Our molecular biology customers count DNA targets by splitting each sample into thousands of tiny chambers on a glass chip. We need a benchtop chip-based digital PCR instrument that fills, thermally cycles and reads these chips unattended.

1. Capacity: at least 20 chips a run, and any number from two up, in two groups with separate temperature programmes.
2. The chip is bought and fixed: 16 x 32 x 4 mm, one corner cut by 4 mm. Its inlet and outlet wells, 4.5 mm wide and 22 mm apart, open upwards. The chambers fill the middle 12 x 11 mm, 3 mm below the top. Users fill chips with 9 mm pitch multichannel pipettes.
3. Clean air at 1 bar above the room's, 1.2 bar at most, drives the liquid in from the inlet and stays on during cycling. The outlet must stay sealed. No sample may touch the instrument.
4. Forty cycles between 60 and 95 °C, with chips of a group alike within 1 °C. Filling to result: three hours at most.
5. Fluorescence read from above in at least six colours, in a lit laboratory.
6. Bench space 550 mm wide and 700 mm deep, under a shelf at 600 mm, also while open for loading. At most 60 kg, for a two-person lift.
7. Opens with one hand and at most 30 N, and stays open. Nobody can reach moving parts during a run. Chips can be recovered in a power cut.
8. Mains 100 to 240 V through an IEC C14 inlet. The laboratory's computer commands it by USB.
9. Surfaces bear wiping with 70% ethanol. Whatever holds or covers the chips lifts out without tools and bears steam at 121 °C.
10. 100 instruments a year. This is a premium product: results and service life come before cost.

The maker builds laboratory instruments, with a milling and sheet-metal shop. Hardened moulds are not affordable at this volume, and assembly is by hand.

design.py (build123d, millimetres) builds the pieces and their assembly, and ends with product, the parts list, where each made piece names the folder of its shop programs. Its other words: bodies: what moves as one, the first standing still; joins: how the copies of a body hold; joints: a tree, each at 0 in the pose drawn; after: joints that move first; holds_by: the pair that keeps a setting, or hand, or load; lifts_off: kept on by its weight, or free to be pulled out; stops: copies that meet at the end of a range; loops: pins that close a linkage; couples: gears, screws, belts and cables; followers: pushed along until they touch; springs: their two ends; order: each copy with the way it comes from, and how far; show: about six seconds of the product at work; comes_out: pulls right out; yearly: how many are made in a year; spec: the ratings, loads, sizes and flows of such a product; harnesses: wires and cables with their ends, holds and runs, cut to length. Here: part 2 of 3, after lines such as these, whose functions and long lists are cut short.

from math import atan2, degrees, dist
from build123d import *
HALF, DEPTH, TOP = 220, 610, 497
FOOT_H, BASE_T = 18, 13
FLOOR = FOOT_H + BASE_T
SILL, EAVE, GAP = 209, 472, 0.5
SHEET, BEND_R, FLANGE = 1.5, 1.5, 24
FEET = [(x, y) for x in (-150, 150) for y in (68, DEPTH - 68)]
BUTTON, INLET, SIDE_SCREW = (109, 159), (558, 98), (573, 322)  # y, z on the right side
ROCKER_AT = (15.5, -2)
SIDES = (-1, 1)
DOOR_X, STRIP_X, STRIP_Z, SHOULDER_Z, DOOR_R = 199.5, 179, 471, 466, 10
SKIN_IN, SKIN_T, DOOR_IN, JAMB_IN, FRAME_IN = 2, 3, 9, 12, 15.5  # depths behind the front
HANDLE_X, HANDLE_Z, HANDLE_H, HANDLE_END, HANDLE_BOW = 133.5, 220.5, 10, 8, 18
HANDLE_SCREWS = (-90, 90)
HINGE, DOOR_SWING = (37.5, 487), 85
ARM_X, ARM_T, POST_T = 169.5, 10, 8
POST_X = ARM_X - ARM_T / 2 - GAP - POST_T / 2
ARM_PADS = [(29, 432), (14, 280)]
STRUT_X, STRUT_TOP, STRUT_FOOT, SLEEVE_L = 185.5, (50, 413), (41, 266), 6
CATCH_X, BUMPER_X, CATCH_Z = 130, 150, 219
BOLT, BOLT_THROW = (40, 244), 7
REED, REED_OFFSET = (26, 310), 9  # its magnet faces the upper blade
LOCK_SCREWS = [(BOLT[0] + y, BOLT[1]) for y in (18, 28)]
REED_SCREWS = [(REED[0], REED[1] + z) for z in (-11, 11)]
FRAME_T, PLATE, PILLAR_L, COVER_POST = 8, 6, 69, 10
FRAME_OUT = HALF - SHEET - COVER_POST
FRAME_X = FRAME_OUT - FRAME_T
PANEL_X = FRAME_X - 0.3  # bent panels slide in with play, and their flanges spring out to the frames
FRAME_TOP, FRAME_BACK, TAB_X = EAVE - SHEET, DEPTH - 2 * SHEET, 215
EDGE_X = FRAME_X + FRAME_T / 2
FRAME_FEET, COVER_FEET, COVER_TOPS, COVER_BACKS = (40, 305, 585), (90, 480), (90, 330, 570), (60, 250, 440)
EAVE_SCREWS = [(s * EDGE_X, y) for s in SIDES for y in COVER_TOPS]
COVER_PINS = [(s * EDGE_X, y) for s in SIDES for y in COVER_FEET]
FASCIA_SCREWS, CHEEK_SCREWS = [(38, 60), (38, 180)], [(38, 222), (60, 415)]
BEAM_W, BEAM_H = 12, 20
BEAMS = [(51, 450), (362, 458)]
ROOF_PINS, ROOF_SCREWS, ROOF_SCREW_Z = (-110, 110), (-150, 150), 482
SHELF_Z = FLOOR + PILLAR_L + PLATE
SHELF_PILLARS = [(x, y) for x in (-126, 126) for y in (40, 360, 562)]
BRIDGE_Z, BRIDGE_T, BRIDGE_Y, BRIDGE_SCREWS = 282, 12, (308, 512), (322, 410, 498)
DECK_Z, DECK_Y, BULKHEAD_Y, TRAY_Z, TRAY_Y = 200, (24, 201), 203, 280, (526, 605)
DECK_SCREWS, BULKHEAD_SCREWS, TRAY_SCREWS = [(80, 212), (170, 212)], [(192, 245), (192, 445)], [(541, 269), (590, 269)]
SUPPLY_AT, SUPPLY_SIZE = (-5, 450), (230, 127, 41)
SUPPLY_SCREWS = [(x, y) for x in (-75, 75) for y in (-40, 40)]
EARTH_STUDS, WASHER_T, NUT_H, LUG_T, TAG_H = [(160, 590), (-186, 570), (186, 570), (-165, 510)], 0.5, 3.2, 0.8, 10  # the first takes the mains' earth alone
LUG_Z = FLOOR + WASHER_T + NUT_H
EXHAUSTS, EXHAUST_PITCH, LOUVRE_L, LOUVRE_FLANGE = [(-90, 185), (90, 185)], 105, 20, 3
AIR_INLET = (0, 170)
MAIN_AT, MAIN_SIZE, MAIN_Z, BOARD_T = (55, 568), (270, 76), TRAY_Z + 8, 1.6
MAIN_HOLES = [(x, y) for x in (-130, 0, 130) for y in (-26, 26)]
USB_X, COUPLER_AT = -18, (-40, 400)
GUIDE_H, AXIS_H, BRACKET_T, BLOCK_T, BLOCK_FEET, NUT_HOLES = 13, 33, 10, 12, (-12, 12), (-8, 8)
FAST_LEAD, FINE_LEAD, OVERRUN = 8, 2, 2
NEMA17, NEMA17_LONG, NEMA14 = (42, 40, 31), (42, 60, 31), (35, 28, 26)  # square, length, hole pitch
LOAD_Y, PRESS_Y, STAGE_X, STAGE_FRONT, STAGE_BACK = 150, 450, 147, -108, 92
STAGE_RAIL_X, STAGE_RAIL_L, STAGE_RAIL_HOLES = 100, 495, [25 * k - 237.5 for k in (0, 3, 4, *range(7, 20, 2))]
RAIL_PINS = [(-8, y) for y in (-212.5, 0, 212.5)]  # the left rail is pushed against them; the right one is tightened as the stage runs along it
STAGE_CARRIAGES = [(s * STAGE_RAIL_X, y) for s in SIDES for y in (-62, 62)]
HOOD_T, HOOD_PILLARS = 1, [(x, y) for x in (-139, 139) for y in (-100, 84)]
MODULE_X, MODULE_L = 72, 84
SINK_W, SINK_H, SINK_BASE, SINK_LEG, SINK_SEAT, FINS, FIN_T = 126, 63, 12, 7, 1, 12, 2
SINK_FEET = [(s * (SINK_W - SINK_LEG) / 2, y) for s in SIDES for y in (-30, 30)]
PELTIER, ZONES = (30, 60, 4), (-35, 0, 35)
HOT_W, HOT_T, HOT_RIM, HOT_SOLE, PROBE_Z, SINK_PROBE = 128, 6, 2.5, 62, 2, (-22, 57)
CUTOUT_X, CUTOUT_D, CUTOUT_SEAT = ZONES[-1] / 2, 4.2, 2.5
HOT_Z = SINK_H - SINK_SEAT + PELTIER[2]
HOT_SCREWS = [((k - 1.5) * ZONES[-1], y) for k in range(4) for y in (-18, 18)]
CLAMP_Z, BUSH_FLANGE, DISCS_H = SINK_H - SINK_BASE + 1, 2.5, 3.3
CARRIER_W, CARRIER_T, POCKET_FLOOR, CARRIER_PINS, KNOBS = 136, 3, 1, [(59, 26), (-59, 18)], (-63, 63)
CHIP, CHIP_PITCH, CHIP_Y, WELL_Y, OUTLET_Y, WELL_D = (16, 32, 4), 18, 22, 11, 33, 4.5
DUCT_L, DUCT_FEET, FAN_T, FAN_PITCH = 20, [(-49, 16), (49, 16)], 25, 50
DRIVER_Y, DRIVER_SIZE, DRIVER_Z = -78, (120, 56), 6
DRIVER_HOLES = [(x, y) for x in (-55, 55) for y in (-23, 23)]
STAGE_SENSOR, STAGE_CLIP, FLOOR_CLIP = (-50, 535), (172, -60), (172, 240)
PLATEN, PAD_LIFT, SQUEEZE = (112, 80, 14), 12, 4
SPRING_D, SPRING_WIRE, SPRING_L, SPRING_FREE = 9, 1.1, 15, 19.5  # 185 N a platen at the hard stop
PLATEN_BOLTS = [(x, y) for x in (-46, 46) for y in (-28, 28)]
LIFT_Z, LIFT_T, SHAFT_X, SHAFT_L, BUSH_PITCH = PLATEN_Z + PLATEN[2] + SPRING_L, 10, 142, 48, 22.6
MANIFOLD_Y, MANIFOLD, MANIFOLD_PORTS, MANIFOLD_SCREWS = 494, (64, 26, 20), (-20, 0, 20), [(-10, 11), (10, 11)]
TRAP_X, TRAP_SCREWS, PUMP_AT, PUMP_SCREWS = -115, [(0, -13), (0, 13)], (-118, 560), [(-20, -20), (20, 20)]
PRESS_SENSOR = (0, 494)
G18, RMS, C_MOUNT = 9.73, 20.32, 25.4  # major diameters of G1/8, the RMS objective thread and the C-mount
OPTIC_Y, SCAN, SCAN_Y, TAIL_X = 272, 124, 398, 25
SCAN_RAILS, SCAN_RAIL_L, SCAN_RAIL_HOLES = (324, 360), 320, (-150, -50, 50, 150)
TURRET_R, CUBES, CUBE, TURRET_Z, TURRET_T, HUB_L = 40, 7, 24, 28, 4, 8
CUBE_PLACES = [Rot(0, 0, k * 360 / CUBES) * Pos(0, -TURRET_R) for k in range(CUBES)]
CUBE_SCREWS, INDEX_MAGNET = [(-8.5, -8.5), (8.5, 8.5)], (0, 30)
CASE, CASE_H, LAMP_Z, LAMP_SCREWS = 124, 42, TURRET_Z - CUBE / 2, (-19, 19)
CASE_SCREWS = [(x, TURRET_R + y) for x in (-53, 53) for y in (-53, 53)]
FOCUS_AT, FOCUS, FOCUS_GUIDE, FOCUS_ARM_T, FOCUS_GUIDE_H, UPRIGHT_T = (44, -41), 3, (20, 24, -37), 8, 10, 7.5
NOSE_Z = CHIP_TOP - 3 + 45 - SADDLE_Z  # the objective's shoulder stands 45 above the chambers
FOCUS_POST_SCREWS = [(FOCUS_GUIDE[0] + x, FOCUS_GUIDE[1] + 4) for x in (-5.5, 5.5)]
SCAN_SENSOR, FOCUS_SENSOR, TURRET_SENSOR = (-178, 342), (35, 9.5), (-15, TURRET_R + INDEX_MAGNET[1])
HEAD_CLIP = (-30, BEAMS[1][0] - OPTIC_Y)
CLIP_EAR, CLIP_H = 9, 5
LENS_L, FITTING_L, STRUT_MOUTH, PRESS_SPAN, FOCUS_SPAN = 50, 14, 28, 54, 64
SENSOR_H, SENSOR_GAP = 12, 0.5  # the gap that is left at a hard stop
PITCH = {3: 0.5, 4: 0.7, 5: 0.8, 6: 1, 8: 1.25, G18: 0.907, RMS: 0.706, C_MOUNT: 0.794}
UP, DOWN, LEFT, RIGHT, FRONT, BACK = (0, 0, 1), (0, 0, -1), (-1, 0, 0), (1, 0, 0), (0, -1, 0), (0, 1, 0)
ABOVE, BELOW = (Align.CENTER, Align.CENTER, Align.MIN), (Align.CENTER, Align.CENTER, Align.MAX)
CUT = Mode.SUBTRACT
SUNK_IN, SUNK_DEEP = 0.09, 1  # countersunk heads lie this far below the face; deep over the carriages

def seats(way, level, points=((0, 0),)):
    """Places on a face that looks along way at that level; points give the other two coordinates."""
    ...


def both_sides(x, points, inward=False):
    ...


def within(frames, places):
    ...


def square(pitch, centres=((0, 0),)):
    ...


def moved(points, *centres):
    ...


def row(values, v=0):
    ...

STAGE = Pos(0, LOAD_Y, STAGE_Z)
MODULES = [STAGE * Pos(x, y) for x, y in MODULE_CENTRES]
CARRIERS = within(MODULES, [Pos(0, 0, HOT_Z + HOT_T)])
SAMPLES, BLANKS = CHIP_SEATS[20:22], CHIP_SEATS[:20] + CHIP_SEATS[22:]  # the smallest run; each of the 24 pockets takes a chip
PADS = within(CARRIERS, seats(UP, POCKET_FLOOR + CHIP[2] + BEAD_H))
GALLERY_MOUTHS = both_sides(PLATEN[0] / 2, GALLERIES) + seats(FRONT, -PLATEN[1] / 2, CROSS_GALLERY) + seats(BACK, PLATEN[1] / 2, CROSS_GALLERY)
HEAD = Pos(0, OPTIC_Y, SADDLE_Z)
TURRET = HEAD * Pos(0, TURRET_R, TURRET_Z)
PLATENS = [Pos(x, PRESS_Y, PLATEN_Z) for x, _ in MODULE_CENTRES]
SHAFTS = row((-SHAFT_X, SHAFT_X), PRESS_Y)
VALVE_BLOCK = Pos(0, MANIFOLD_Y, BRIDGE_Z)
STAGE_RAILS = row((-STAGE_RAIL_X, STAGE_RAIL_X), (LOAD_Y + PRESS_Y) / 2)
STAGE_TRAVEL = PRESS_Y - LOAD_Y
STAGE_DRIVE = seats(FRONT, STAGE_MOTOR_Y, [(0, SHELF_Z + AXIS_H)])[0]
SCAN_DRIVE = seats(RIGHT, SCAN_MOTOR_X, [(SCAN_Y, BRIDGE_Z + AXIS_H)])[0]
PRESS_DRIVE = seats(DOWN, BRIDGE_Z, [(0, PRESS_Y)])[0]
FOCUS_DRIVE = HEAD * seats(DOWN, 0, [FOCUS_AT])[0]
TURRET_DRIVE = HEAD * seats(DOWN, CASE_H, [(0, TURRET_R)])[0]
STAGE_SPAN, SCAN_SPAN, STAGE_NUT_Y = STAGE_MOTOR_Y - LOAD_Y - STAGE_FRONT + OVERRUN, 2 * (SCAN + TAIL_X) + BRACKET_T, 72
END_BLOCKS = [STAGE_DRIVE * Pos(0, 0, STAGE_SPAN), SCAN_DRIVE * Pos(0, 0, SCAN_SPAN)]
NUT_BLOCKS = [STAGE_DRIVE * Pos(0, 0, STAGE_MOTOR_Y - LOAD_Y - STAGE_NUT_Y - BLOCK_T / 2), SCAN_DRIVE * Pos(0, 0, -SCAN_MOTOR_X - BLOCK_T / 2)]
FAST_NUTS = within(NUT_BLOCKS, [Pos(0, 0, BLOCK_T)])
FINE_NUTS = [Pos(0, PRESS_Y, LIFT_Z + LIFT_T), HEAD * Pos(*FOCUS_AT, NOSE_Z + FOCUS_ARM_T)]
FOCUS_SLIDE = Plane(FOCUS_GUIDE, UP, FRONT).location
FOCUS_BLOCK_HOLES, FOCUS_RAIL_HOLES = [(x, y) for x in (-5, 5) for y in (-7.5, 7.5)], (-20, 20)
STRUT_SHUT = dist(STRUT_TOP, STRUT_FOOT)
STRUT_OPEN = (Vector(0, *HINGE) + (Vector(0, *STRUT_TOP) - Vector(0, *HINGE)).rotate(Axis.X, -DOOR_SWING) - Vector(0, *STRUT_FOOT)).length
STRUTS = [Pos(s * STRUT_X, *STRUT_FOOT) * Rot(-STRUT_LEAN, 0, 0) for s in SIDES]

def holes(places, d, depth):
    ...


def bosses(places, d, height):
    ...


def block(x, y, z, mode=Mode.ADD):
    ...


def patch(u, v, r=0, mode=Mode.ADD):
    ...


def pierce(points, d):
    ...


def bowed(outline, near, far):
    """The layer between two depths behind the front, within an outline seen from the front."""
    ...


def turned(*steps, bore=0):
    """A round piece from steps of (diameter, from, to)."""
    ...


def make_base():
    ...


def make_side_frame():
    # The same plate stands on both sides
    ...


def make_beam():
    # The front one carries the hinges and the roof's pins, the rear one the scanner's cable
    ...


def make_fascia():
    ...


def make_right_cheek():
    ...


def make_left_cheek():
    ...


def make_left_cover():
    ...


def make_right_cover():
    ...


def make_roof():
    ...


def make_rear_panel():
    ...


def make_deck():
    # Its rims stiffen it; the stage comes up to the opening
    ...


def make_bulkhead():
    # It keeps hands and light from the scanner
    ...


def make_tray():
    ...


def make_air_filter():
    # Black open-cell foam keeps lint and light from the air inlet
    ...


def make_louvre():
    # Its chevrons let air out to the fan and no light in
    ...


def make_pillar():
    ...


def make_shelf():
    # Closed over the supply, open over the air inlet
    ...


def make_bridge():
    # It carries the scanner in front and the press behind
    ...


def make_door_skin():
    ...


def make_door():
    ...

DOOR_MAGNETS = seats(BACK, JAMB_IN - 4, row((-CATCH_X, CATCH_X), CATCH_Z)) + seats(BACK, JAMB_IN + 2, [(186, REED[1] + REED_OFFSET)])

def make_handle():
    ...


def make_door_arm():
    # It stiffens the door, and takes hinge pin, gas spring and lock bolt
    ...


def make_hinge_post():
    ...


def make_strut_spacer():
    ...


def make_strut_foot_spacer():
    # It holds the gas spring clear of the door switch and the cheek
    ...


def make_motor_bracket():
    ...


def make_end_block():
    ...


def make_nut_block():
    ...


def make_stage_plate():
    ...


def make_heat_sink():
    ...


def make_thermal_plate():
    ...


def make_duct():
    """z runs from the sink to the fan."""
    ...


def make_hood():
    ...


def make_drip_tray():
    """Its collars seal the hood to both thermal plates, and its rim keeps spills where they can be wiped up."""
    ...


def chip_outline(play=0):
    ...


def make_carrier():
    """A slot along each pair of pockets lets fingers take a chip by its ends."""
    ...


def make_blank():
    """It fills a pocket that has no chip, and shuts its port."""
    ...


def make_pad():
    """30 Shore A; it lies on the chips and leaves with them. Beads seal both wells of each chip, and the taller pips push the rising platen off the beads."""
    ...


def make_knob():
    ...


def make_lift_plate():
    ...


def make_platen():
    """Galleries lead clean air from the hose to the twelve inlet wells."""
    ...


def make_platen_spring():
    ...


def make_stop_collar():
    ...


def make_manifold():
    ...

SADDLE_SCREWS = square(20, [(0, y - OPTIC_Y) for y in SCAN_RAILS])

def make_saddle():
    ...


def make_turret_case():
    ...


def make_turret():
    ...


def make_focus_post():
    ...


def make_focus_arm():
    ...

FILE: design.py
def bare_board(size, screws):
    with BuildPart() as board:
        with BuildSketch():
            Rectangle(*size)
            pierce(screws, 3.2)
        extrude(amount=BOARD_T)
    return board.part


def make_thermal_board():
    return bare_board(DRIVER_SIZE, DRIVER_HOLES)


def make_main_board():
    return bare_board(MAIN_SIZE, MAIN_HOLES)


# ---- Bought parts

def make_dowel(d, length):
    with BuildPart() as dowel:
        Cylinder(d / 2, length, align=ABOVE)
        chamfer(dowel.edges().filter_by(GeomType.CIRCLE), d / 10)
    return dowel.part


def make_carrier_pin():
    with BuildPart() as pin:
        Cylinder(2, HOT_T + CARRIER_T + 1.5, align=ABOVE)
        chamfer(pin.edges().sort_by(Axis.Z)[-1], 1.5)
    return pin.part


def strut_half(body, eye_z):
    with BuildPart() as half:
        add(body)
        bosses(seats(RIGHT, -2.5, [(0, eye_z)]), 15, 5)
        holes(seats(RIGHT, 2.5, [(0, eye_z)]), 8.1, 5)
    return half.part


def make_strut_rod():
    piston = STRUT_MOUTH + 8 + STRUT_OPEN - STRUT_SHUT
    return strut_half(turned((4.5, 5, 10), (6, 10, piston), (12, piston, piston + 5)), 0)


def make_strut_cylinder():
    room = turned((6.1, 0, STRUT_MOUTH + 8), (12.1, STRUT_MOUTH + 8, STRUT_SHUT - 20))
    return strut_half(turned((15, STRUT_MOUTH, STRUT_SHUT - 12), (4.5, STRUT_SHUT - 12, STRUT_SHUT - 5)) - room, STRUT_SHUT)


def make_fitting(d, flats):
    with BuildPart() as fitting:
        with BuildSketch():
            RegularPolygon(flats / 2, 6, major_radius=False)
        extrude(amount=6)
        add(turned((d, -4, 0), (8.5, 6, FITTING_L)))
        Hole(1.25)
    return fitting.part


def make_supply():
    with BuildPart() as supply:
        Box(*SUPPLY_SIZE, align=ABOVE)
        block((SUPPLY_SIZE[0] / 2 - 14, SUPPLY_SIZE[0]), (-100, 100), (18, 50), CUT)  # terminal strip
        for s in SIDES:
            block((SUPPLY_SIZE[0] / 2 - 14, SUPPLY_SIZE[0]), (s * (SUPPLY_SIZE[1] / 2 - 1), s * 100), (10, 13), CUT)  # the cover's catches
        holes(seats(DOWN, 0, SUPPLY_SCREWS), 4, 5)
    return supply.part


def make_terminal_cover():
    x, y = SUPPLY_SIZE[0] / 2, SUPPLY_SIZE[1] / 2
    with BuildPart() as cover:
        block((x - 14, x + 1), (-y - 1, y + 1), (11, 32))
        block((x - 14, x), (-y, y), (13, 31), CUT)
        block((x - 14, x), (0.5 - y, y - 0.5), (11, 13), CUT)
        block((x, x + 1), (-y - 1, y + 1), (11, 25), CUT)
    return cover.part


def make_inlet_boot():
    with BuildPart() as boot:
        block((-15, 15), (-27.5, 27.5), (-58, -24))
        block((-13.5, 13.5), (-26, 26), (-57, -30), CUT)
        block((-12.8, 12.8), (-25.3, 25.3), (-30, -24), CUT)  # the cuff stretches over the inlet
        block((-13.5, 13.5), (-22, -14), (-58, -57), CUT)
    return boot.part


def make_coupler():
    with BuildPart() as coupler:
        add(turned((26, 0, 2), (22, -24, 0)))
        block((-11.6, 11.6), (-2, 2), (-SHEET - 2, -SHEET))
        block((-4.2, 4.2), (-5, 5), (-7, 2), CUT)
    return coupler.part


def make_screw(standard, d, length):
    """ISO 4762 cap, ISO 7380 button, ISO 10642 countersunk and ISO 4026 set screws; pan-head tapping screws."""
    across, high = {"ISO4762": (1.5 * d + 1, d), "ISO7380": (1.9 * d, 0.55 * d), "TAPPING": (1.9 * d, 0.83 * d)}.get(standard, (0, 0))
    with BuildPart() as screw:
        Cylinder(d / 2, length, align=BELOW)
        if high:
            Cylinder(across / 2, high, align=ABOVE)
        if standard in ("ISO7380", "TAPPING"):
            chamfer(screw.edges().sort_by(Axis.Z)[-1], 0.4 * d)
        if standard == "ISO10642":
            Cone(d / 2, 1.12 * d, 0.62 * d, align=BELOW)
        with BuildSketch(Plane.XY.offset(high)):
            RegularPolygon({"ISO4762": 0.4, "ISO4026": 0.25}.get(standard, 0.32) * d, 6, major_radius=False)
        extrude(amount=-0.4 * d, mode=CUT)
    return screw.part


def make_shoulder_screw(d, length):
    """ISO 7379; the shoulder is f9."""
    with BuildPart() as screw:
        add(turned((d + 4, 0, d / 2 + 1.5), (d - 0.04, -length, 0), (d - 1, -length - 8, -length)))
        with BuildSketch(Plane.XY.offset(d / 2 + 1.5)):
            RegularPolygon(d / 4, 6, major_radius=False)
        extrude(amount=-2.5, mode=CUT)
    return screw.part


def make_hexagon(d, flats, height, stud=0):
    """A nut, or with a stud a male-female standoff."""
    with BuildPart() as piece:
        with BuildSketch():
            RegularPolygon(flats / 2, 6, major_radius=False)
        extrude(amount=height)
        holes(seats(UP, height), d, height - d + 1 if stud else height)
        if stud:
            Cylinder(d / 2, stud, align=BELOW)
    return piece.part


def make_toothed_washer():
    """Its teeth lock the screw and cut through the paint."""
    with BuildPart() as washer:
        add(turned((8, 0, WASHER_T), bore=4.3))
        with PolarLocations(4, 8):
            Box(2, 1, 2, mode=CUT)
    return washer.part


def make_foot():
    with BuildPart() as foot:
        Cone(18, 19, FOOT_H, align=ABOVE)
        fillet(foot.edges().sort_by(Axis.Z)[0], 3)
        bosses(seats(UP, FOOT_H), 8, 12)
    return foot.part


def make_motor(size, shaft):
    across, length, pitch = size
    with BuildPart() as motor:
        Box(across, across, length, align=BELOW)
        chamfer(motor.edges().filter_by(Axis.Z), 3)
        Cylinder(11, 2, align=ABOVE)
        holes(seats(UP, 2), shaft + 0.06, 22)
        holes(seats(UP, 0, square(pitch)), 3, 4.5)
    return motor.part


def make_lead_screw(length, journal=0):
    return turned((8, -20, length), *([(4.97, length, length + journal)] if journal else []))


def make_turret_shaft():
    with BuildPart() as shaft:
        add(turned((4.98, -20, CASE_H - TURRET_Z + HUB_L)))
        block((-3, 3), (-3, -2), (7, 30), CUT)
    return shaft.part


def make_lead_nut():
    with BuildPart() as nut:
        add(turned((22, 0, 3.5), (10.2, -10, 5), bore=8))
        holes(seats(UP, 3.5, [(0, y) for y in NUT_HOLES]), 3.5, 3.5)
    return nut.part


def make_rail(length, screws, width=12, height=8, seat=3.5):
    # Only the holes that carry a screw are drawn
    with BuildPart() as rail:
        Box(length, width, height, align=ABOVE)
        for s in SIDES:
            block((-length, length), (s * (width / 2 - 1), s * width), (height - 3, height - 1.5), CUT)
        holes(seats(UP, height, row(screws)), 3.5, height)
        holes(seats(UP, height, row(screws)), 6, height - seat)
    return rail.part


def make_carriage(size, screws, width=12, height=8, deep=3.5):
    length, across, top = size
    with BuildPart() as carriage:
        block((-length / 2, length / 2), (-across / 2, across / 2), (2.5, top))
        Box(length, width + 0.1, height + 0.05, align=ABOVE, mode=CUT)
        for s in SIDES:
            block((-length / 2, length / 2), (s * (width / 2 - 0.95), s * across / 2), (height - 2.95, height - 1.55))
        holes(seats(UP, top, screws), 3, deep)
    return carriage.part


def make_bushing():
    with BuildPart() as bushing:
        Box(32, 32, 6, align=ABOVE)
        Cylinder(10.5, 24, align=BELOW)
        Hole(6.02)
        holes(seats(UP, 6, square(BUSH_PITCH)), 4.5, 6)
    return bushing.part


def make_guide_shaft():
    with BuildPart() as shaft:
        Cylinder(6, SHAFT_L, align=ABOVE)
        holes(seats(UP, SHAFT_L) + seats(DOWN, 0), 4, 10)
    return shaft.part


def make_fan(size, pitch, hole):
    # Frame, hub and struts; the blades are left out
    with BuildPart() as fan:
        with BuildSketch():
            RectangleRounded(size, size, 4)
            pierce([(0, 0)], size - 4)
            pierce(square(pitch), hole)
            Circle(size / 5)
        extrude(amount=FAN_T)
        with PolarLocations(0, 2, angular_range=180):
            Box(size - 2, 3, 3, align=ABOVE)
    return fan.part


def make_unit(boxes, screws=(), d=3.4, rounds=()):
    """The outside of a bought unit: boxes, round parts (places, diameter, length), and screw holes through its foot."""
    with BuildPart() as unit:
        for box in boxes:
            block(*box)
        for places, across, length in rounds:
            bosses(places, across, length)
        if screws:
            holes(seats(DOWN, 0, screws), d, 11)
    return unit.part


def make_chip():
    # The chambers and channels inside are left out
    with BuildPart() as chip:
        extrude(chip_outline(), CHIP[2])
        holes(seats(UP, CHIP[2], [(0, WELL_Y - CHIP_Y), (0, OUTLET_Y - CHIP_Y)]), WELL_D, 3)
    return chip.part


def make_cube():
    with BuildPart() as cube:
        Box(CUBE, CUBE, CUBE, align=BELOW)
        holes(seats(UP, 0) + seats(DOWN, -CUBE) + seats(FRONT, -CUBE / 2, [(0, -CUBE / 2)]), 16, 2)
        holes(seats(UP, 0, CUBE_SCREWS), 3, 5)
    return cube.part


def make_camera():
    with BuildPart() as camera:
        Cylinder(14, 12, align=ABOVE)
        block((-14.5, 14.5), (-14.5, 14.5), (12, 42))
        holes(seats(DOWN, 0), C_MOUNT, 6)
    return camera.part


def make_lock():
    with BuildPart() as lock:
        add(make_unit([((-12, 12), (-9, 9), (0, 22)), ((-33, 0), (-9, 9), (0, 2))], row([BOLT[0] - y for y, _ in LOCK_SCREWS])))
        holes(seats(UP, 22), 6.1, 12 + BOLT_THROW)
    return lock.part


def make_button():
    with BuildPart() as button:
        add(turned((22, 0, 1.2), (19, -28, 0)))
        chamfer(button.edges().sort_by(Axis.Z)[-1], 0.8)
        holes(seats(UP, 1.2), 16.1, 8)
    return button.part


def make_inlet():
    """IEC 60320 C14 below, fuse drawer, rocker above."""
    with BuildPart() as inlet:
        block((-15, 15), (-28, 28), (0, 1.5))
        block((-13.5, 13.5), (-26, 26), (-42, 0))
        block((-14.1, 14.1), (-6, 6), (-SHEET - 2, -SHEET))
        with BuildSketch(Plane.XY.offset(1.5)) as mouth:
            patch((-12.2, 12.2), (-24, -7.5))
            chamfer(mouth.vertices().group_by(Axis.Y)[-1], 4.5)
        extrude(amount=-17, mode=CUT)
        for x, y in (-7, -18), (7, -18), (0, -14):
            block((x - 1, x + 1), (y - 2, y + 2), (-16, -1))
        block((-11, 11), (-5, 4), (1, 1.5), CUT)
        block((-10, 10), (6, 25), (-9, 1.5), CUT)
        holes(seats(RIGHT, 12, [ROCKER_AT]), 3.1, 24)
    return inlet.part


def make_rocker():
    with BuildPart() as rocker:
        Box(19.6, 16, 6, rotation=(-10, 0, 0))
        Cylinder(1.5, 23.8, rotation=(0, 90, 0))
    return rocker.part


ON_BUTTON, ON_INLET = seats(RIGHT, HALF, [BUTTON, INLET])
ON_LOCK, ON_REED = seats(LEFT, FRAME_X, [BOLT, REED])
ON_LAMP = HEAD * seats(FRONT, TURRET_R - CASE / 2, [(0, LAMP_Z)])[0]
DUCTS = within(MODULES, seats(BACK, MODULE_L / 2, [(0, SINK_H / 2)]))
LOUVRES = seats(FRONT, FRAME_BACK - FAN_T, EXHAUSTS)
CLAMPS = within(MODULES, seats(DOWN, CLAMP_Z - BUSH_FLANGE, HOT_SCREWS))
DRIVERS = within(MODULES, [Pos(0, DRIVER_Y, DRIVER_Z)])
SENSORS = [Pos(*STAGE_SENSOR, SHELF_Z) * Rot(0, 0, -90), Pos(*SCAN_SENSOR, BRIDGE_Z), Plane((*PRESS_SENSOR, BRIDGE_Z - BRIDGE_T), FRONT, DOWN).location,
           HEAD * Plane((*FOCUS_SENSOR, -PLATE), LEFT, DOWN).location, HEAD * Pos(*TURRET_SENSOR, CASE_H)]
CLIPS = [Pos(*FLOOR_CLIP, FLOOR), STAGE * seats(DOWN, -PLATE, [STAGE_CLIP])[0], HEAD * Pos(HEAD_CLIP[0], HEAD_CLIP[1] + 2 + CLIP_EAR, CASE_H) * Rot(0, 0, 90),
         Plane((HEAD_CLIP[0], BEAMS[1][0] + BEAM_W / 2, BEAMS[1][1] - 6 - CLIP_EAR), DOWN, BACK).location]
TIES = [  # self-adhesive tie mounts: host and place; the bundle runs along x
    ("Base-1", Plane((150, 440, FLOOR), BACK, UP).location), ("Base-1", Plane((172, 360, FLOOR), BACK, UP).location),
    ("Base-1", Plane((172, 455, FLOOR), BACK, UP).location), ("Side frame-2", Plane((FRAME_X, 519, 254), UP, LEFT).location),
    ("Bridge-1", Plane((160, BRIDGE_Y[1], BRIDGE_Z - BRIDGE_T / 2), UP, BACK).location), ("Bridge-1", Plane((-182, 445, BRIDGE_Z), BACK, UP).location),
    ("Tray-1", Plane((40, 560, TRAY_Z), RIGHT, DOWN).location),
    *[("Turret case-1", HEAD * Plane((x, y, CASE_H), BACK, UP).location) for x, y in ((42, 20), (-55, 45))],
    *[(f"Heat sink-{n}", module * Plane((-SINK_W / 2, 0, 40), BACK, LEFT).location) for n, module in enumerate(MODULES, 1)],
    *[("Hood-1", STAGE * Plane((x, y, PILLAR_L), RIGHT, DOWN).location) for x, y in ((139, -82), (30, -96))],
    ("Base-1", Plane((140, 528, FLOOR), BACK, UP).location)]
TAGS = [  # 6.3 spade tags, stud-welded inside the panels: host and place
    *zip(("Left cover-1", "Right cover-1"), both_sides(HALF - SHEET, [(575, 150)], inward=True)),
    *[("Rear panel-1", place) for place in seats(FRONT, FRAME_BACK, [(-165, 70), (120, 400)])], ("Roof-1", seats(DOWN, TOP - SHEET, [(120, 540)])[0])]
VALVE_PORTS = within([VALVE_BLOCK], seats(UP, MANIFOLD[2], row(MANIFOLD_PORTS[::2])) + seats(LEFT, -MANIFOLD[0] / 2, [(0, MANIFOLD[2] / 2)])
                     + seats(UP, MANIFOLD[2]) + seats(RIGHT, MANIFOLD[0] / 2, [(0, MANIFOLD[2] / 2)]))


def make_clip():
    with BuildPart() as clip:
        bosses(seats(BACK, -5, [(0, CLIP_H)]), 2 * CLIP_H, 10)
        block((-CLIP_EAR - 4, 0), (-5, 5), (0, 2))
        holes(seats(BACK, 5, [(0, CLIP_H)]), 7.4, 10)
        holes(seats(UP, 2, [(-CLIP_EAR, 0)]), 3.4, 2)
    return clip.part


CAP, BUTTON_HEAD, SUNK, SET, TAPPING = "ISO4762", "ISO7380", "ISO10642", "ISO4026", "TAPPING"
# Screws on the slides, the motors, the pump and the gas springs get thread lock; gallery plugs and thermal plate screws get thread sealant.
SCREWS = {  # standard, diameter, length, seats
    "Base screw": (CAP, 4, 20, seats(DOWN, FOOT_H, SHELF_PILLARS + [(s * EDGE_X, y) for s in SIDES for y in FRAME_FEET])),
    "Supply screw": (CAP, 4, 18, seats(DOWN, FOOT_H - WASHER_T, moved(SUPPLY_SCREWS, SUPPLY_AT))),
    "Shelf screw": (CAP, 4, 12, seats(UP, SHELF_Z, SHELF_PILLARS)),
    "Frame screw": (CAP, 4, 16, both_sides(FRAME_OUT, moved([(0, -5), (0, 5)], *BEAMS) + row(BRIDGE_SCREWS, BRIDGE_Z - BRIDGE_T / 2))),
    "Panel screw": (BUTTON_HEAD, 4, 8, both_sides(PANEL_X - SHEET, DECK_SCREWS + BULKHEAD_SCREWS, inward=True)),
    "Tray screw": (BUTTON_HEAD, 4, 8, both_sides(PANEL_X - SHEET, TRAY_SCREWS, inward=True)),
    "Trim screw": (BUTTON_HEAD, 4, 12, both_sides(TAB_X, FASCIA_SCREWS + CHEEK_SCREWS)),
    "Cover screw": (BUTTON_HEAD, 4, 8, seats(UP, EAVE + WASHER_T, EAVE_SCREWS)
                    + seats(BACK, DEPTH, [(s * EDGE_X, z) for s in SIDES for z in COVER_BACKS]) + both_sides(HALF, [SIDE_SCREW])),
    "Roof screw": (BUTTON_HEAD, 4, 8, seats(BACK, DEPTH, row(ROOF_SCREWS, ROOF_SCREW_Z))),
    "Exhaust screw": (TAPPING, 5.5, 13, seats(BACK, FRAME_BACK + SHEET, square(EXHAUST_PITCH, EXHAUSTS))),
    "Louvre screw": (TAPPING, 5.5, 13, within(LOUVRES, seats(UP, LOUVRE_FLANGE, square(EXHAUST_PITCH)))),
    "Handle screw": (BUTTON_HEAD, 4, 12, seats(BACK, DOOR_IN, row(HANDLE_SCREWS, HANDLE_Z))),
    "Arm screw": (CAP, 4, 16, [p for y, z in ARM_PADS for p in seats(BACK, y + 10, row((-ARM_X, ARM_X), z))]),
    "Post screw": (CAP, 4, 20, seats(BACK, BEAMS[0][0] + BEAM_W / 2, [(s * POST_X, BEAMS[0][1] + z) for s in SIDES for z in (-5, 5)])),
    "Strut pin": (BUTTON_HEAD, 5, 25, both_sides(STRUT_X + SLEEVE_L / 2, [STRUT_TOP]) + both_sides(STRUT_X - SLEEVE_L / 2, [STRUT_FOOT], inward=True)),
    "Lock screw": (CAP, 3, 8, seats(LEFT, FRAME_X - 2, LOCK_SCREWS + REED_SCREWS)),
    "Stage rail screw": (CAP, 3, 8, seats(UP, SHELF_Z + 3.5, moved([(0, y) for y in STAGE_RAIL_HOLES], *STAGE_RAILS))),
    "Scan rail screw": (CAP, 3, 8, seats(UP, BRIDGE_Z + 3.5, [(x, y) for x in SCAN_RAIL_HOLES for y in SCAN_RAILS])),
    "Focus rail screw": (CAP, 3, 8, within([HEAD * FOCUS_SLIDE], seats(UP, 3, row(FOCUS_RAIL_HOLES)))),
    "Stage plate screw": (BUTTON_HEAD, 3, 6, within([STAGE], seats(UP, -PLATE / 2, square(20, STAGE_CARRIAGES)))),
    "Saddle screw": (SUNK, 3, 8, within([HEAD], seats(UP, -SUNK_DEEP, SADDLE_SCREWS))),
    "Focus post screw": (SUNK, 3, 12, within([HEAD], seats(UP, -SUNK_IN, FOCUS_POST_SCREWS))),
    "Focus arm screw": (CAP, 3, 10, within([HEAD * FOCUS_SLIDE], seats(UP, FOCUS_GUIDE_H + UPRIGHT_T, FOCUS_BLOCK_HOLES))),
    "Stage block screw": (CAP, 4, 12, within([STAGE_DRIVE * Pos(0, 0, BRACKET_T / 2), END_BLOCKS[0] * Pos(0, 0, BLOCK_T / 2)], seats(FRONT, -AXIS_H - PLATE, row(BLOCK_FEET)))),
    "Scan block screw": (CAP, 4, 20, within([SCAN_DRIVE * Pos(0, 0, BRACKET_T / 2), END_BLOCKS[1] * Pos(0, 0, BLOCK_T / 2)], seats(FRONT, -AXIS_H - BRIDGE_T, row(BLOCK_FEET)))),
    "Nut block screw": (CAP, 4, 12, within(NUT_BLOCKS, seats(FRONT, GUIDE_H - AXIS_H, row(BLOCK_FEET, BLOCK_T / 2)))),
    "Flange screw": (CAP, 3, 10, within(FAST_NUTS + FINE_NUTS, seats(UP, 3.5, [(0, y) for y in NUT_HOLES]))),
    "Motor screw": (CAP, 3, 10, within([STAGE_DRIVE, SCAN_DRIVE], seats(UP, PLATE, square(NEMA17[2]))) + within([FOCUS_DRIVE, TURRET_DRIVE], seats(UP, PLATE, square(NEMA14[2])))),
    "Press motor screw": (CAP, 3, 16, within([PRESS_DRIVE], seats(UP, BRIDGE_T, square(NEMA17[2])))),
    "Sensor screw": (CAP, 3, 12, within(SENSORS, seats(UP, 7))),
    "Clip screw": (CAP, 3, 8, within(CLIPS, seats(UP, 2, [(-CLIP_EAR, 0)]))),
    "Sink screw": (CAP, 3, 12, within(MODULES, seats(DOWN, -PLATE, SINK_FEET))),
    "Thermal plate screw": (CAP, 3, 25, within(CLAMPS, seats(UP, DISCS_H))),  # 1.8 turns past contact: 360 N each, 0.5 MPa on the Peltier elements
    "Duct screw": (CAP, 3, 8, within(DUCTS, seats(BACK, 3 - SINK_H / 2, DUCT_FEET))),
    "Fan screw": (TAPPING, 2.9, 32, within(DUCTS, seats(UP, DUCT_L + FAN_T, square(FAN_PITCH)))),
    "Board screw": (CAP, 3, 5, within(DRIVERS, seats(UP, BOARD_T, DRIVER_HOLES)) + seats(UP, MAIN_Z + BOARD_T, moved(MAIN_HOLES, MAIN_AT))),
    "Pillar screw": (CAP, 4, 12, within([STAGE], seats(DOWN, -PLATE, HOOD_PILLARS))),
    "Hood screw": (BUTTON_HEAD, 4, 8, within([STAGE], seats(UP, PILLAR_L + HOOD_T, HOOD_PILLARS))),
    "Knob screw": (SUNK, 3, 10, within(CARRIERS, seats(DOWN, SUNK_IN, row(KNOBS)))),
    "Bushing screw": (CAP, 4, 16, seats(UP, BRIDGE_Z + 6, square(BUSH_PITCH, SHAFTS))),
    "Shaft screw": (CAP, 4, 16, seats(DOWN, LIFT_Z, SHAFTS)),
    "Collar screw": (CAP, 4, 12, seats(UP, LIFT_Z + LIFT_T + SHAFT_L + 4, SHAFTS)),
    "Gallery plug": (SET, 6, 6, within(PLATENS, GALLERY_MOUTHS)),
    "Manifold screw": (CAP, 3, 25, within([VALVE_BLOCK], seats(UP, MANIFOLD[2], MANIFOLD_SCREWS))),
    "Trap screw": (CAP, 3, 8, seats(UP, BRIDGE_Z + 2, moved(TRAP_SCREWS, (TRAP_X, MANIFOLD_Y)))),
    "Pump screw": (CAP, 3, 8, seats(UP, TRAY_Z + SHEET + 3, moved(PUMP_SCREWS, PUMP_AT))),
    "Case screw": (CAP, 3, 25, within([HEAD], seats(UP, 20, CASE_SCREWS))),
    "Cube screw": (BUTTON_HEAD, 3, 8, within(within([TURRET], CUBE_PLACES), seats(UP, TURRET_T, CUBE_SCREWS))),
    "Turret set screw": (SET, 3, 6, within([TURRET], seats(BACK, 8, [(0, -HUB_L / 2)]))),
    "Lamp screw": (CAP, 3, 8, within([ON_LAMP], seats(UP, 3, row(LAMP_SCREWS)))),
}


def at(places, piece):
    return [place * piece for place in places]


def screws(name):
    return at(SCREWS[name][3], make_screw(*SCREWS[name][:3]))


if __name__ == "__main__":
    pillar, lead_nut, clinch_nut = make_pillar(), make_lead_nut(), turned((7.9, 0, 2), (5.4, -0.9, 0), bore=4)
    carriage, screw_motor = make_carriage((45, 27, GUIDE_H), square(20)), make_motor(NEMA17, 8)
    sensor = make_unit([((-4, 22), (-6, 6), (0, 7)), ((8, 22), (-6, 6), (0, SENSOR_H))], [(0, 0)])
    hot_plates = within(MODULES, [Pos(0, 0, HOT_Z)])
    assembly = Compound(children=[
        Pos(0, 0, FOOT_H) * make_base(),  # Base-1
        *at(seats(UP, 0, FEET), make_foot()),  # Foot
        *at([Pos(s * EDGE_X, 0) for s in SIDES], make_side_frame()),  # Side frame
        *at([Pos(0, y, z) for y, z in BEAMS], make_beam()),  # Beam
        Location() * make_fascia(),  # Fascia-1
        Location() * make_left_cheek(),  # Left cheek-1
        Location() * make_right_cheek(),  # Right cheek-1
        *at([Pos(s * (DOOR_X - 1.5), 0) for s in SIDES], bowed(Pos(0, 331) * Rectangle(4, 238), DOOR_IN, JAMB_IN)),  # Light seal
        Location() * make_left_cover(),  # Left cover-1
        Location() * make_right_cover(),  # Right cover-1
        *at(seats(UP, FOOT_H, COVER_PINS), make_dowel(5, 16)),  # Cover pin
        *at(seats(FRONT, FRAME_BACK, row(ROOF_SCREWS, ROOF_SCREW_Z)), clinch_nut),  # Clinch nut
        *at(both_sides(FRAME_OUT, [SIDE_SCREW]), make_hexagon(4, 7, COVER_POST, 6)),  # Cover standoff
        Location() * make_roof(),  # Roof-1
        *at(seats(BACK, BEAMS[0][0] - BEAM_W / 2, row(ROOF_PINS, BEAMS[0][1])), make_dowel(4, 20)),  # Roof pin
        Pos(0, FRAME_BACK) * make_rear_panel(),  # Rear panel-1
        Pos(0, 0, DECK_Z) * make_deck(),  # Deck-1
        Pos(0, BULKHEAD_Y) * make_bulkhead(),  # Bulkhead-1
        Pos(0, 0, TRAY_Z) * make_tray(),  # Tray-1
        *at(seats(UP, FLOOR, SHELF_PILLARS) + within([STAGE], seats(UP, 0, HOOD_PILLARS)), pillar),  # Pillar
        Pos(0, 0, SHELF_Z) * make_shelf(),  # Shelf-1
        *at(seats(UP, SHELF_Z - PLATE, moved(RAIL_PINS, STAGE_RAILS[0])), make_dowel(4, 8)),  # Rail pin
        Pos(*AIR_INLET, FLOOR) * make_air_filter(),  # Air filter-1
        Pos(0, 0, BRIDGE_Z) * make_bridge(),  # Bridge-1

        Location() * make_door(),  # Door-1
        Location() * make_door_skin(),  # Door skin-1
        Pos(0, SKIN_IN, HANDLE_Z) * make_handle(),  # Handle-1
        *at([Pos(s * ARM_X, 0) for s in SIDES], make_door_arm()),  # Door arm
        *at([p for y, z in ARM_PADS for p in seats(BACK, y, row((-ARM_X, ARM_X), z))], turned((5.75, -6, 0), bore=4)),  # Insert
        *at([Pos(s * POST_X, 0) for s in SIDES], make_hinge_post()),  # Hinge post
        *at(both_sides(ARM_X - ARM_T / 2 - 10, [HINGE], inward=True), make_shoulder_screw(5, 10)),  # Hinge pin
        *screws("Strut pin"),  # Strut pin
        *at(SCREWS["Strut pin"][3], turned((8, -SLEEVE_L, 0), bore=5.3)),  # Strut sleeve
        *at(both_sides(ARM_X + ARM_T / 2, [STRUT_TOP]), make_strut_spacer()),  # Strut spacer
        *at(both_sides(FRAME_X, [STRUT_FOOT], inward=True), make_strut_foot_spacer()),  # Strut foot spacer
        *at(STRUTS, make_strut_rod()),  # Gas spring rod
        *at(STRUTS, make_strut_cylinder()),  # Gas spring
        *at(DOOR_MAGNETS + seats(BACK, JAMB_IN, row((-CATCH_X, CATCH_X), CATCH_Z)), turned((10, 0, 3))),  # Door magnet
        *at(seats(BACK, JAMB_IN, row((-BUMPER_X, BUMPER_X), CATCH_Z)), turned((10, -3, 0))),  # Bumper
        ON_LOCK * make_lock(),  # Lock-1
        ON_LOCK * turned((6, 10 - BOLT_THROW, 24)),  # Lock bolt-1
        ON_REED * make_unit([((-5, 5), (-15, 15), (0, 2)), ((-5, 5), (-7.5, 7.5), (0, 5))], [(0, z - REED[1]) for _, z in REED_SCREWS]),  # Door switch-1

        *at([Pos(x, y, SHELF_Z) * Rot(0, 0, 90) for x, y in STAGE_RAILS], make_rail(STAGE_RAIL_L, STAGE_RAIL_HOLES)),  # Stage rail
        *at([Pos(x, LOAD_Y + y, SHELF_Z) * Rot(0, 0, 90) for x, y in STAGE_CARRIAGES], carriage),  # Stage carriage
        *at([Pos(0, y, BRIDGE_Z) for y in SCAN_RAILS], make_rail(SCAN_RAIL_L, SCAN_RAIL_HOLES)),  # Scan rail
        *at([Pos(0, y, BRIDGE_Z) for y in SCAN_RAILS], carriage),  # Scan carriage
        HEAD * FOCUS_SLIDE * make_rail(50, FOCUS_RAIL_HOLES, 9, 6.5, 3),  # Focus rail-1
        HEAD * FOCUS_SLIDE * make_carriage((29, 20, FOCUS_GUIDE_H), FOCUS_BLOCK_HOLES, 9, 6.5, 3),  # Focus carriage-1
        *at([STAGE_DRIVE, SCAN_DRIVE], make_motor_bracket()),  # Motor bracket
        *at(END_BLOCKS, make_end_block()),  # End block
        *at(END_BLOCKS, turned((16, 0, 5), bore=8.6)),  # Bearing outer ring
        *at(END_BLOCKS, turned((8.5, 0, 5), bore=5)),  # Bearing inner ring
        *at(NUT_BLOCKS, make_nut_block()),  # Nut block

        *at(FAST_NUTS, lead_nut),  # Fast nut
        *at(FINE_NUTS, lead_nut),  # Fine nut
        STAGE_DRIVE * screw_motor,  # Stage motor-1
        STAGE_DRIVE * make_lead_screw(STAGE_SPAN, 7),  # Stage lead screw-1
        SCAN_DRIVE * screw_motor,  # Scan motor-1
        SCAN_DRIVE * make_lead_screw(SCAN_SPAN, 7),  # Scan lead screw-1
        PRESS_DRIVE * make_motor(NEMA17_LONG, 8),  # Press motor-1
        PRESS_DRIVE * make_lead_screw(PRESS_SPAN),  # Press lead screw-1
        FOCUS_DRIVE * make_motor(NEMA14, 8),  # Focus motor-1
        FOCUS_DRIVE * make_lead_screw(FOCUS_SPAN),  # Focus lead screw-1
        TURRET_DRIVE * make_motor(NEMA14, 5),  # Turret motor-1
        TURRET_DRIVE * make_turret_shaft(),  # Turret shaft-1
        *at(SENSORS[:4], sensor),  # Home sensor
        SENSORS[4] * sensor,  # Index sensor-1

        STAGE * make_stage_plate(),  # Stage plate-1
        *at(MODULES, make_heat_sink()),  # Heat sink
        *at(within(MODULES, seats(UP, SINK_H - SINK_SEAT, row(ZONES))), Box(*PELTIER, align=ABOVE)),  # Peltier
        *at(hot_plates, make_thermal_plate()),  # Thermal plate
        *at(within(hot_plates, seats(FRONT, -HOT_SOLE / 2, row(ZONES, PROBE_Z))) + within(MODULES, seats(FRONT, -MODULE_L / 2, [SINK_PROBE])), turned((2, -19, 0))),  # Thermistor
        *at(within(hot_plates, seats(FRONT, -HOT_SOLE / 2, [(CUTOUT_X, CUTOUT_SEAT - CUTOUT_D / 2)])), turned((CUTOUT_D, -8.5, 6))),  # Thermal cutout
        *at(within(hot_plates, seats(UP, 0, CARRIER_PINS)), make_carrier_pin()),  # Carrier pin
        *at(CLAMPS, turned((8, -BUSH_FLANGE, 0), (4, -BUSH_FLANGE - 4, 0), bore=3.1)),  # Insulating bush
        *at(CLAMPS, turned((8, 0, DISCS_H), bore=3.2)),  # Disc spring
        *at(DUCTS, make_duct()),  # Duct
        *at(within(DUCTS, seats(UP, DUCT_L)), make_fan(60, FAN_PITCH, 3.5)),  # Sink fan
        *at(within(DRIVERS, seats(UP, -DRIVER_Z, DRIVER_HOLES)), make_hexagon(3, 5, DRIVER_Z, 5)),  # Board standoff
        *at(DRIVERS, make_thermal_board()),  # Thermal board
        STAGE * Pos(0, 0, PILLAR_L) * make_hood(),  # Hood-1
        STAGE * Pos(0, 0, PILLAR_L + HOOD_T) * make_drip_tray(),  # Drip tray-1
        *at(CARRIERS, make_carrier()),  # Carrier
        *at(within(CARRIERS, seats(UP, CARRIER_T, row(KNOBS))), make_knob()),  # Knob
        *at(SAMPLES, make_chip()),  # Chip
        *at(BLANKS, make_blank()),  # Blank
        *at(PADS, make_pad()),  # Pad

        Pos(0, PRESS_Y, LIFT_Z) * make_lift_plate(),  # Lift plate-1
        *at(seats(UP, BRIDGE_Z, SHAFTS), make_bushing()),  # Ball bushing
        *at(seats(UP, LIFT_Z + LIFT_T, SHAFTS), make_guide_shaft()),  # Guide shaft
        *at(seats(UP, LIFT_Z + LIFT_T + SHAFT_L, SHAFTS), make_stop_collar()),  # Stop collar
        *at(PLATENS, make_platen()),  # Platen
        *at(within(PLATENS, seats(UP, PLATEN[2])), make_unit([((-40, 40), (-36, 36), (0, 1.5))], [(0, 0)], 20)),  # Platen heater
        *at(within(PLATENS, seats(UP, PLATEN[2], PLATEN_BOLTS)), make_platen_spring()),  # Platen spring
        *at(within(PLATENS, seats(UP, PLATEN[2] + SPRING_L + LIFT_T, PLATEN_BOLTS)), make_shoulder_screw(5, 25)),  # Platen bolt
        *at(within(PLATENS, seats(UP, PLATEN[2])), make_fitting(G18, 13)),  # Platen fitting
        VALVE_BLOCK * make_manifold(),  # Manifold-1
        *at(VALVE_PORTS[:3], make_fitting(5, 9)),  # Hose fitting
        VALVE_PORTS[3] * turned((13, 0, 26), (5, -4, 0)),  # Pressure sensor-1
        VALVE_PORTS[4] * turned((18, 0, 34), (5, -4, 0)),  # Vent valve-1
        Pos(TRAP_X, MANIFOLD_Y, BRIDGE_Z) * make_unit([((-5, 5), (-17, 17), (0, 2)), ((-5, 5), (-4, 4), (0, 5))], TRAP_SCREWS, rounds=[(seats(RIGHT, -24, [(0, 10)]), 16, 48)]),  # Trap-1
        Pos(*PUMP_AT, TRAY_Z + SHEET) * make_unit([((-25, 25), (-24, 24), (0, 3)), ((-28, 0), (-15, 15), (0, 42))], PUMP_SCREWS, rounds=[(seats(RIGHT, 0, [(0, 18)]), 27, 28)]),  # Pump-1

        HEAD * make_saddle(),  # Saddle-1
        HEAD * make_turret_case(),  # Turret case-1
        TURRET * make_turret(),  # Turret-1
        *at(within([TURRET], CUBE_PLACES), make_cube()),  # Filter cube
        TURRET * Pos(*INDEX_MAGNET, TURRET_T - 2) * turned((6, 0, 4)),  # Index magnet-1
        ON_LAMP * make_unit([((-23, 23), (-14, 14), (0, 3))], row(LAMP_SCREWS), rounds=[(seats(UP, 0), 28, 34)]),  # Lamp-1
        HEAD * Pos(0, 0, CASE_H) * turned((30, 0, LENS_L), (33, LENS_L - 8, LENS_L - 2), (C_MOUNT, -4, LENS_L + 4)),  # Tube lens-1
        HEAD * Pos(0, 0, CASE_H + LENS_L) * make_camera(),  # Camera-1
        HEAD * make_focus_post(),  # Focus post-1
        HEAD * make_focus_arm(),  # Focus arm-1
        HEAD * Pos(0, 0, NOSE_Z) * turned((RMS, 0, 4.5), (24, -22, 0), (20, -28, -22)),  # Objective-1

        Pos(*SUPPLY_AT, FLOOR) * make_supply(),  # Power supply-1
        Pos(*SUPPLY_AT, FLOOR) * make_terminal_cover(),  # Terminal cover-1
        *at(seats(UP, FLOOR + 13, EARTH_STUDS), turned((4, -25, 0))),  # Earth stud
        *at([p for z in (FLOOR, LUG_Z + LUG_T) for p in seats(UP, z + WASHER_T, EARTH_STUDS)], make_hexagon(4, 7, NUT_H)),  # Earth nut
        *at(seats(UP, FLOOR, EARTH_STUDS) + seats(DOWN, FOOT_H, moved(SUPPLY_SCREWS, SUPPLY_AT)) + seats(UP, EAVE, EAVE_SCREWS), make_toothed_washer()),  # Toothed washer
        *at(seats(UP, LUG_Z + LUG_T, EARTH_STUDS), make_toothed_washer()),  # Toothed washer
        *at([place for _, place in TAGS], make_unit([((-3.15, 3.15), (-0.4, 0.4), (0, TAG_H)), ((-3.15, 3.15), (-0.4, 8), (0, 0.8))])),  # Earth tag
        ON_INLET * make_inlet(),  # Mains inlet-1
        ON_INLET * make_inlet_boot(),  # Inlet boot-1
        ON_INLET * Pos(0, *ROCKER_AT) * make_rocker(),  # Rocker-1
        ON_BUTTON * make_button(),  # Standby switch-1
        ON_BUTTON * Pos(0, 0, -SHEET - 3) * make_hexagon(19, 22, 3),  # Switch nut-1
        ON_BUTTON * turned((16, -4.8, 1.2)),  # Standby button-1
        Pos(*MAIN_AT, MAIN_Z) * make_main_board(),  # Main board-1
        *at(seats(UP, TRAY_Z, moved(MAIN_HOLES, MAIN_AT)), turned((4.2, 0, 8), bore=3)),  # Tray standoff
        *at(seats(DOWN, TRAY_Z, moved(PUMP_SCREWS, PUMP_AT)), turned((6.3, 0, 1.5), (4.2, -0.9, 0), bore=3)),  # Tray nut
        *at(seats(FRONT, FRAME_BACK, EXHAUSTS), make_fan(120, EXHAUST_PITCH, 4.3)),  # Exhaust fan
        *at(LOUVRES, make_louvre()),  # Louvre
        seats(BACK, FRAME_BACK + SHEET, [COUPLER_AT])[0] * make_coupler(),  # Camera socket-1
        *at(CLIPS, make_clip()),  # Cable clip
        *at([place for _, place in TIES], make_unit([((-6, 6), (-6, 6), (0, 1)), ((-4, -2), (-2, 2), (0, 4)), ((2, 4), (-2, 2), (0, 4)), ((-4, 4), (-2, 2), (2.8, 4))])),  # Tie mount

        *screws("Base screw"),  # Base screw
        *screws("Supply screw"),  # Supply screw
        *screws("Shelf screw"),  # Shelf screw
        *screws("Frame screw"),  # Frame screw
        *screws("Panel screw"),  # Panel screw
        *screws("Tray screw"),  # Tray screw
        *screws("Trim screw"),  # Trim screw
        *screws("Cover screw"),  # Cover screw
        *screws("Roof screw"),  # Roof screw
        *screws("Exhaust screw"),  # Exhaust screw
        *screws("Louvre screw"),  # Louvre screw
        *screws("Handle screw"),  # Handle screw
        *screws("Arm screw"),  # Arm screw
        *screws("Post screw"),  # Post screw
        *screws("Lock screw"),  # Lock screw
        *screws("Stage rail screw"),  # Stage rail screw
        *screws("Scan rail screw"),  # Scan rail screw
        *screws("Focus rail screw"),  # Focus rail screw
        *screws("Stage plate screw"),  # Stage plate screw
        *screws("Saddle screw"),  # Saddle screw
        *screws("Focus post screw"),  # Focus post screw
        *screws("Focus arm screw"),  # Focus arm screw
        *screws("Stage block screw"),  # Stage block screw
        *screws("Scan block screw"),  # Scan block screw
        *screws("Nut block screw"),  # Nut block screw
        *screws("Flange screw"),  # Flange screw
        *screws("Motor screw"),  # Motor screw
        *screws("Press motor screw"),  # Press motor screw
        *screws("Sensor screw"),  # Sensor screw
        *screws("Clip screw"),  # Clip screw
        *screws("Sink screw"),  # Sink screw
        *screws("Thermal plate screw"),  # Thermal plate screw
        *screws("Duct screw"),  # Duct screw
        *screws("Fan screw"),  # Fan screw
        *screws("Board screw"),  # Board screw
        *screws("Pillar screw"),  # Pillar screw
        *screws("Hood screw"),  # Hood screw
        *screws("Knob screw"),  # Knob screw
        *screws("Bushing screw"),  # Bushing screw
        *screws("Shaft screw"),  # Shaft screw
        *screws("Collar screw"),  # Collar screw
        *screws("Gallery plug"),  # Gallery plug
        *screws("Manifold screw"),  # Manifold screw
        *screws("Trap screw"),  # Trap screw
        *screws("Pump screw"),  # Pump screw
        *screws("Case screw"),  # Case screw
        *screws("Cube screw"),  # Cube screw
        *screws("Turret set screw"),  # Turret set screw
        *screws("Lamp screw"),  # Lamp screw
    ])


def copies(name, last=None, first=1):
    return [f"{name}-{k}" for k in range(first, (last or len(SCREWS[name][3])) + 1)]


def ones(*names, number=1):
    return [f"{name}-{number}" for name in names]


def pairs(*names):
    return [copy for name in names for copy in copies(name, 2)]


def point(place, *local):
    return [round(v, 2) for v in (place * Pos(*local or (0, 0, 0))).position]


def axis(place):
    return tuple(round(v, 4) + 0 for v in place.z_axis.direction)


def put(names, way=UP, travel=60):
    return {"put": [names] if isinstance(names, str) else names, "from": way, "travel": travel}


def lead_in(names, *path):
    return {"put": [names] if isinstance(names, str) else names, "path": path}


def fasten(name, last=None, first=1, reach=None):
    """One step for each way that these screws go in; reach is how they are brought inside the chassis."""
    _, _, length, places = SCREWS[name]
    chosen = dict(zip(copies(name, last, first), map(axis, places[first - 1:])))
    steps = [put([c for c in chosen if chosen[c] == way], way, length + 1) for way in dict.fromkeys(chosen.values())]
    return [lead_in(step["put"], [45 * v for v in step["from"]], reach) for step in steps] if reach else steps


def stick(*mounts):
    return [put(f"Tie mount-{n}", axis(TIES[n - 1][1]), 10) for n in mounts]


def group(name, first, *steps):
    return {"group": name, "steps": [{"put": [first] if isinstance(first, str) else first}, *steps]}


def made(material, finish, *names):
    return {name: {"folder": name.lower().replace(" ", "_"), "material": material, "finish": finish} for name in names}


def thread(d, z0, z1, male=False, pitch=None, points=((0, 0),)):
    return [{"male": male, "d": d, "pitch": pitch or PITCH[d], "from": [x, y, z0], "to": [x, y, z1]} for x, y in points]


def bought(name, material, finish, grams, threads=()):
    return {"bought": name, "material": material, "finish": finish, "grams": grams, "threads": list(threads)}


def stepper(name, size, lead, length, rating=""):
    unit = f"NEMA {round(size[0] / 2.54)} stepper motor 24 V 1 A with lead screw Tr8x{lead} x {length:g}{rating}"
    return {f"{name} motor": bought(unit, "steel", "black paint", {NEMA14: 130, NEMA17: 280, NEMA17_LONG: 450}[size], thread(3, 0, -4.5, points=square(size[2]))),
            f"{name} lead screw": bought(unit, STAINLESS, "stainless steel", round(0.33 * length), thread(8, 3, length, True, 2))}


def guide(name, size, length, top, pattern):
    unit = f"linear ball guide {size} x {length}"
    return {f"{name} rail": bought(unit, "stainless steel 440C", "stainless steel", round((0.6 if top == GUIDE_H else 0.3) * length)),
            f"{name} carriage": bought(unit, "stainless steel 440C", "stainless steel", 50 if top == GUIDE_H else 16, thread(3, top, top - (3.5 if top == GUIDE_H else 3), points=pattern))}


def shoulder_screw(d, length):
    return bought(f"shoulder screw ISO 7379 {d} x {length}, class 12.9, thread lock", "alloy steel 42CrMo4", "blackened steel", round(0.006 * d * d * (length + 15)), thread(d - 1, -length, -length - 8, True))


def turns(name, mm):
    """Degrees of the lead screw for this travel."""
    return mm * 360 / AXES[name][3]


STAINLESS, BLACK, CLEAR, LIGHT, SLATE = "stainless steel 304", "black anodised aluminium", "anodised aluminium", "#b9c9cd paint", "#4f636e paint"
AXES = {  # carried by, drive, range, lead, nut
    "stage": ("frame", STAGE_DRIVE, (-OVERRUN, STAGE_TRAVEL + OVERRUN), FAST_LEAD, "Fast nut-1"),
    "scan": ("frame", SCAN_DRIVE, (-SCAN, SCAN), FAST_LEAD, "Fast nut-2"),
    "press": ("frame", PRESS_DRIVE, (-PAD_LIFT - SQUEEZE, OVERRUN), FINE_LEAD, "Fine nut-1"),
    "focus": ("scan", FOCUS_DRIVE, (-FOCUS, FOCUS), FINE_LEAD, "Fine nut-2"),
}
UNDER_PRESS, DOOR_OPEN = {"stage screw": turns("stage", STAGE_TRAVEL)}, {"door": DOOR_SWING}
PAD_OFF = 100
BOTH = (1, "left", LEFT, RIGHT), (2, "right", RIGHT, LEFT)  # number, side, outward, inward
GRIP = [0, SKIN_IN - HANDLE_BOW + 5, HANDLE_Z]


# ---- Wiring and hoses

def coils(motor):
    return [f"{motor}_{end}" for end in ("A1", "A2", "B1", "B2")]


def homing(name):
    return ["+24V", f"{name}_HOME", "GND"]
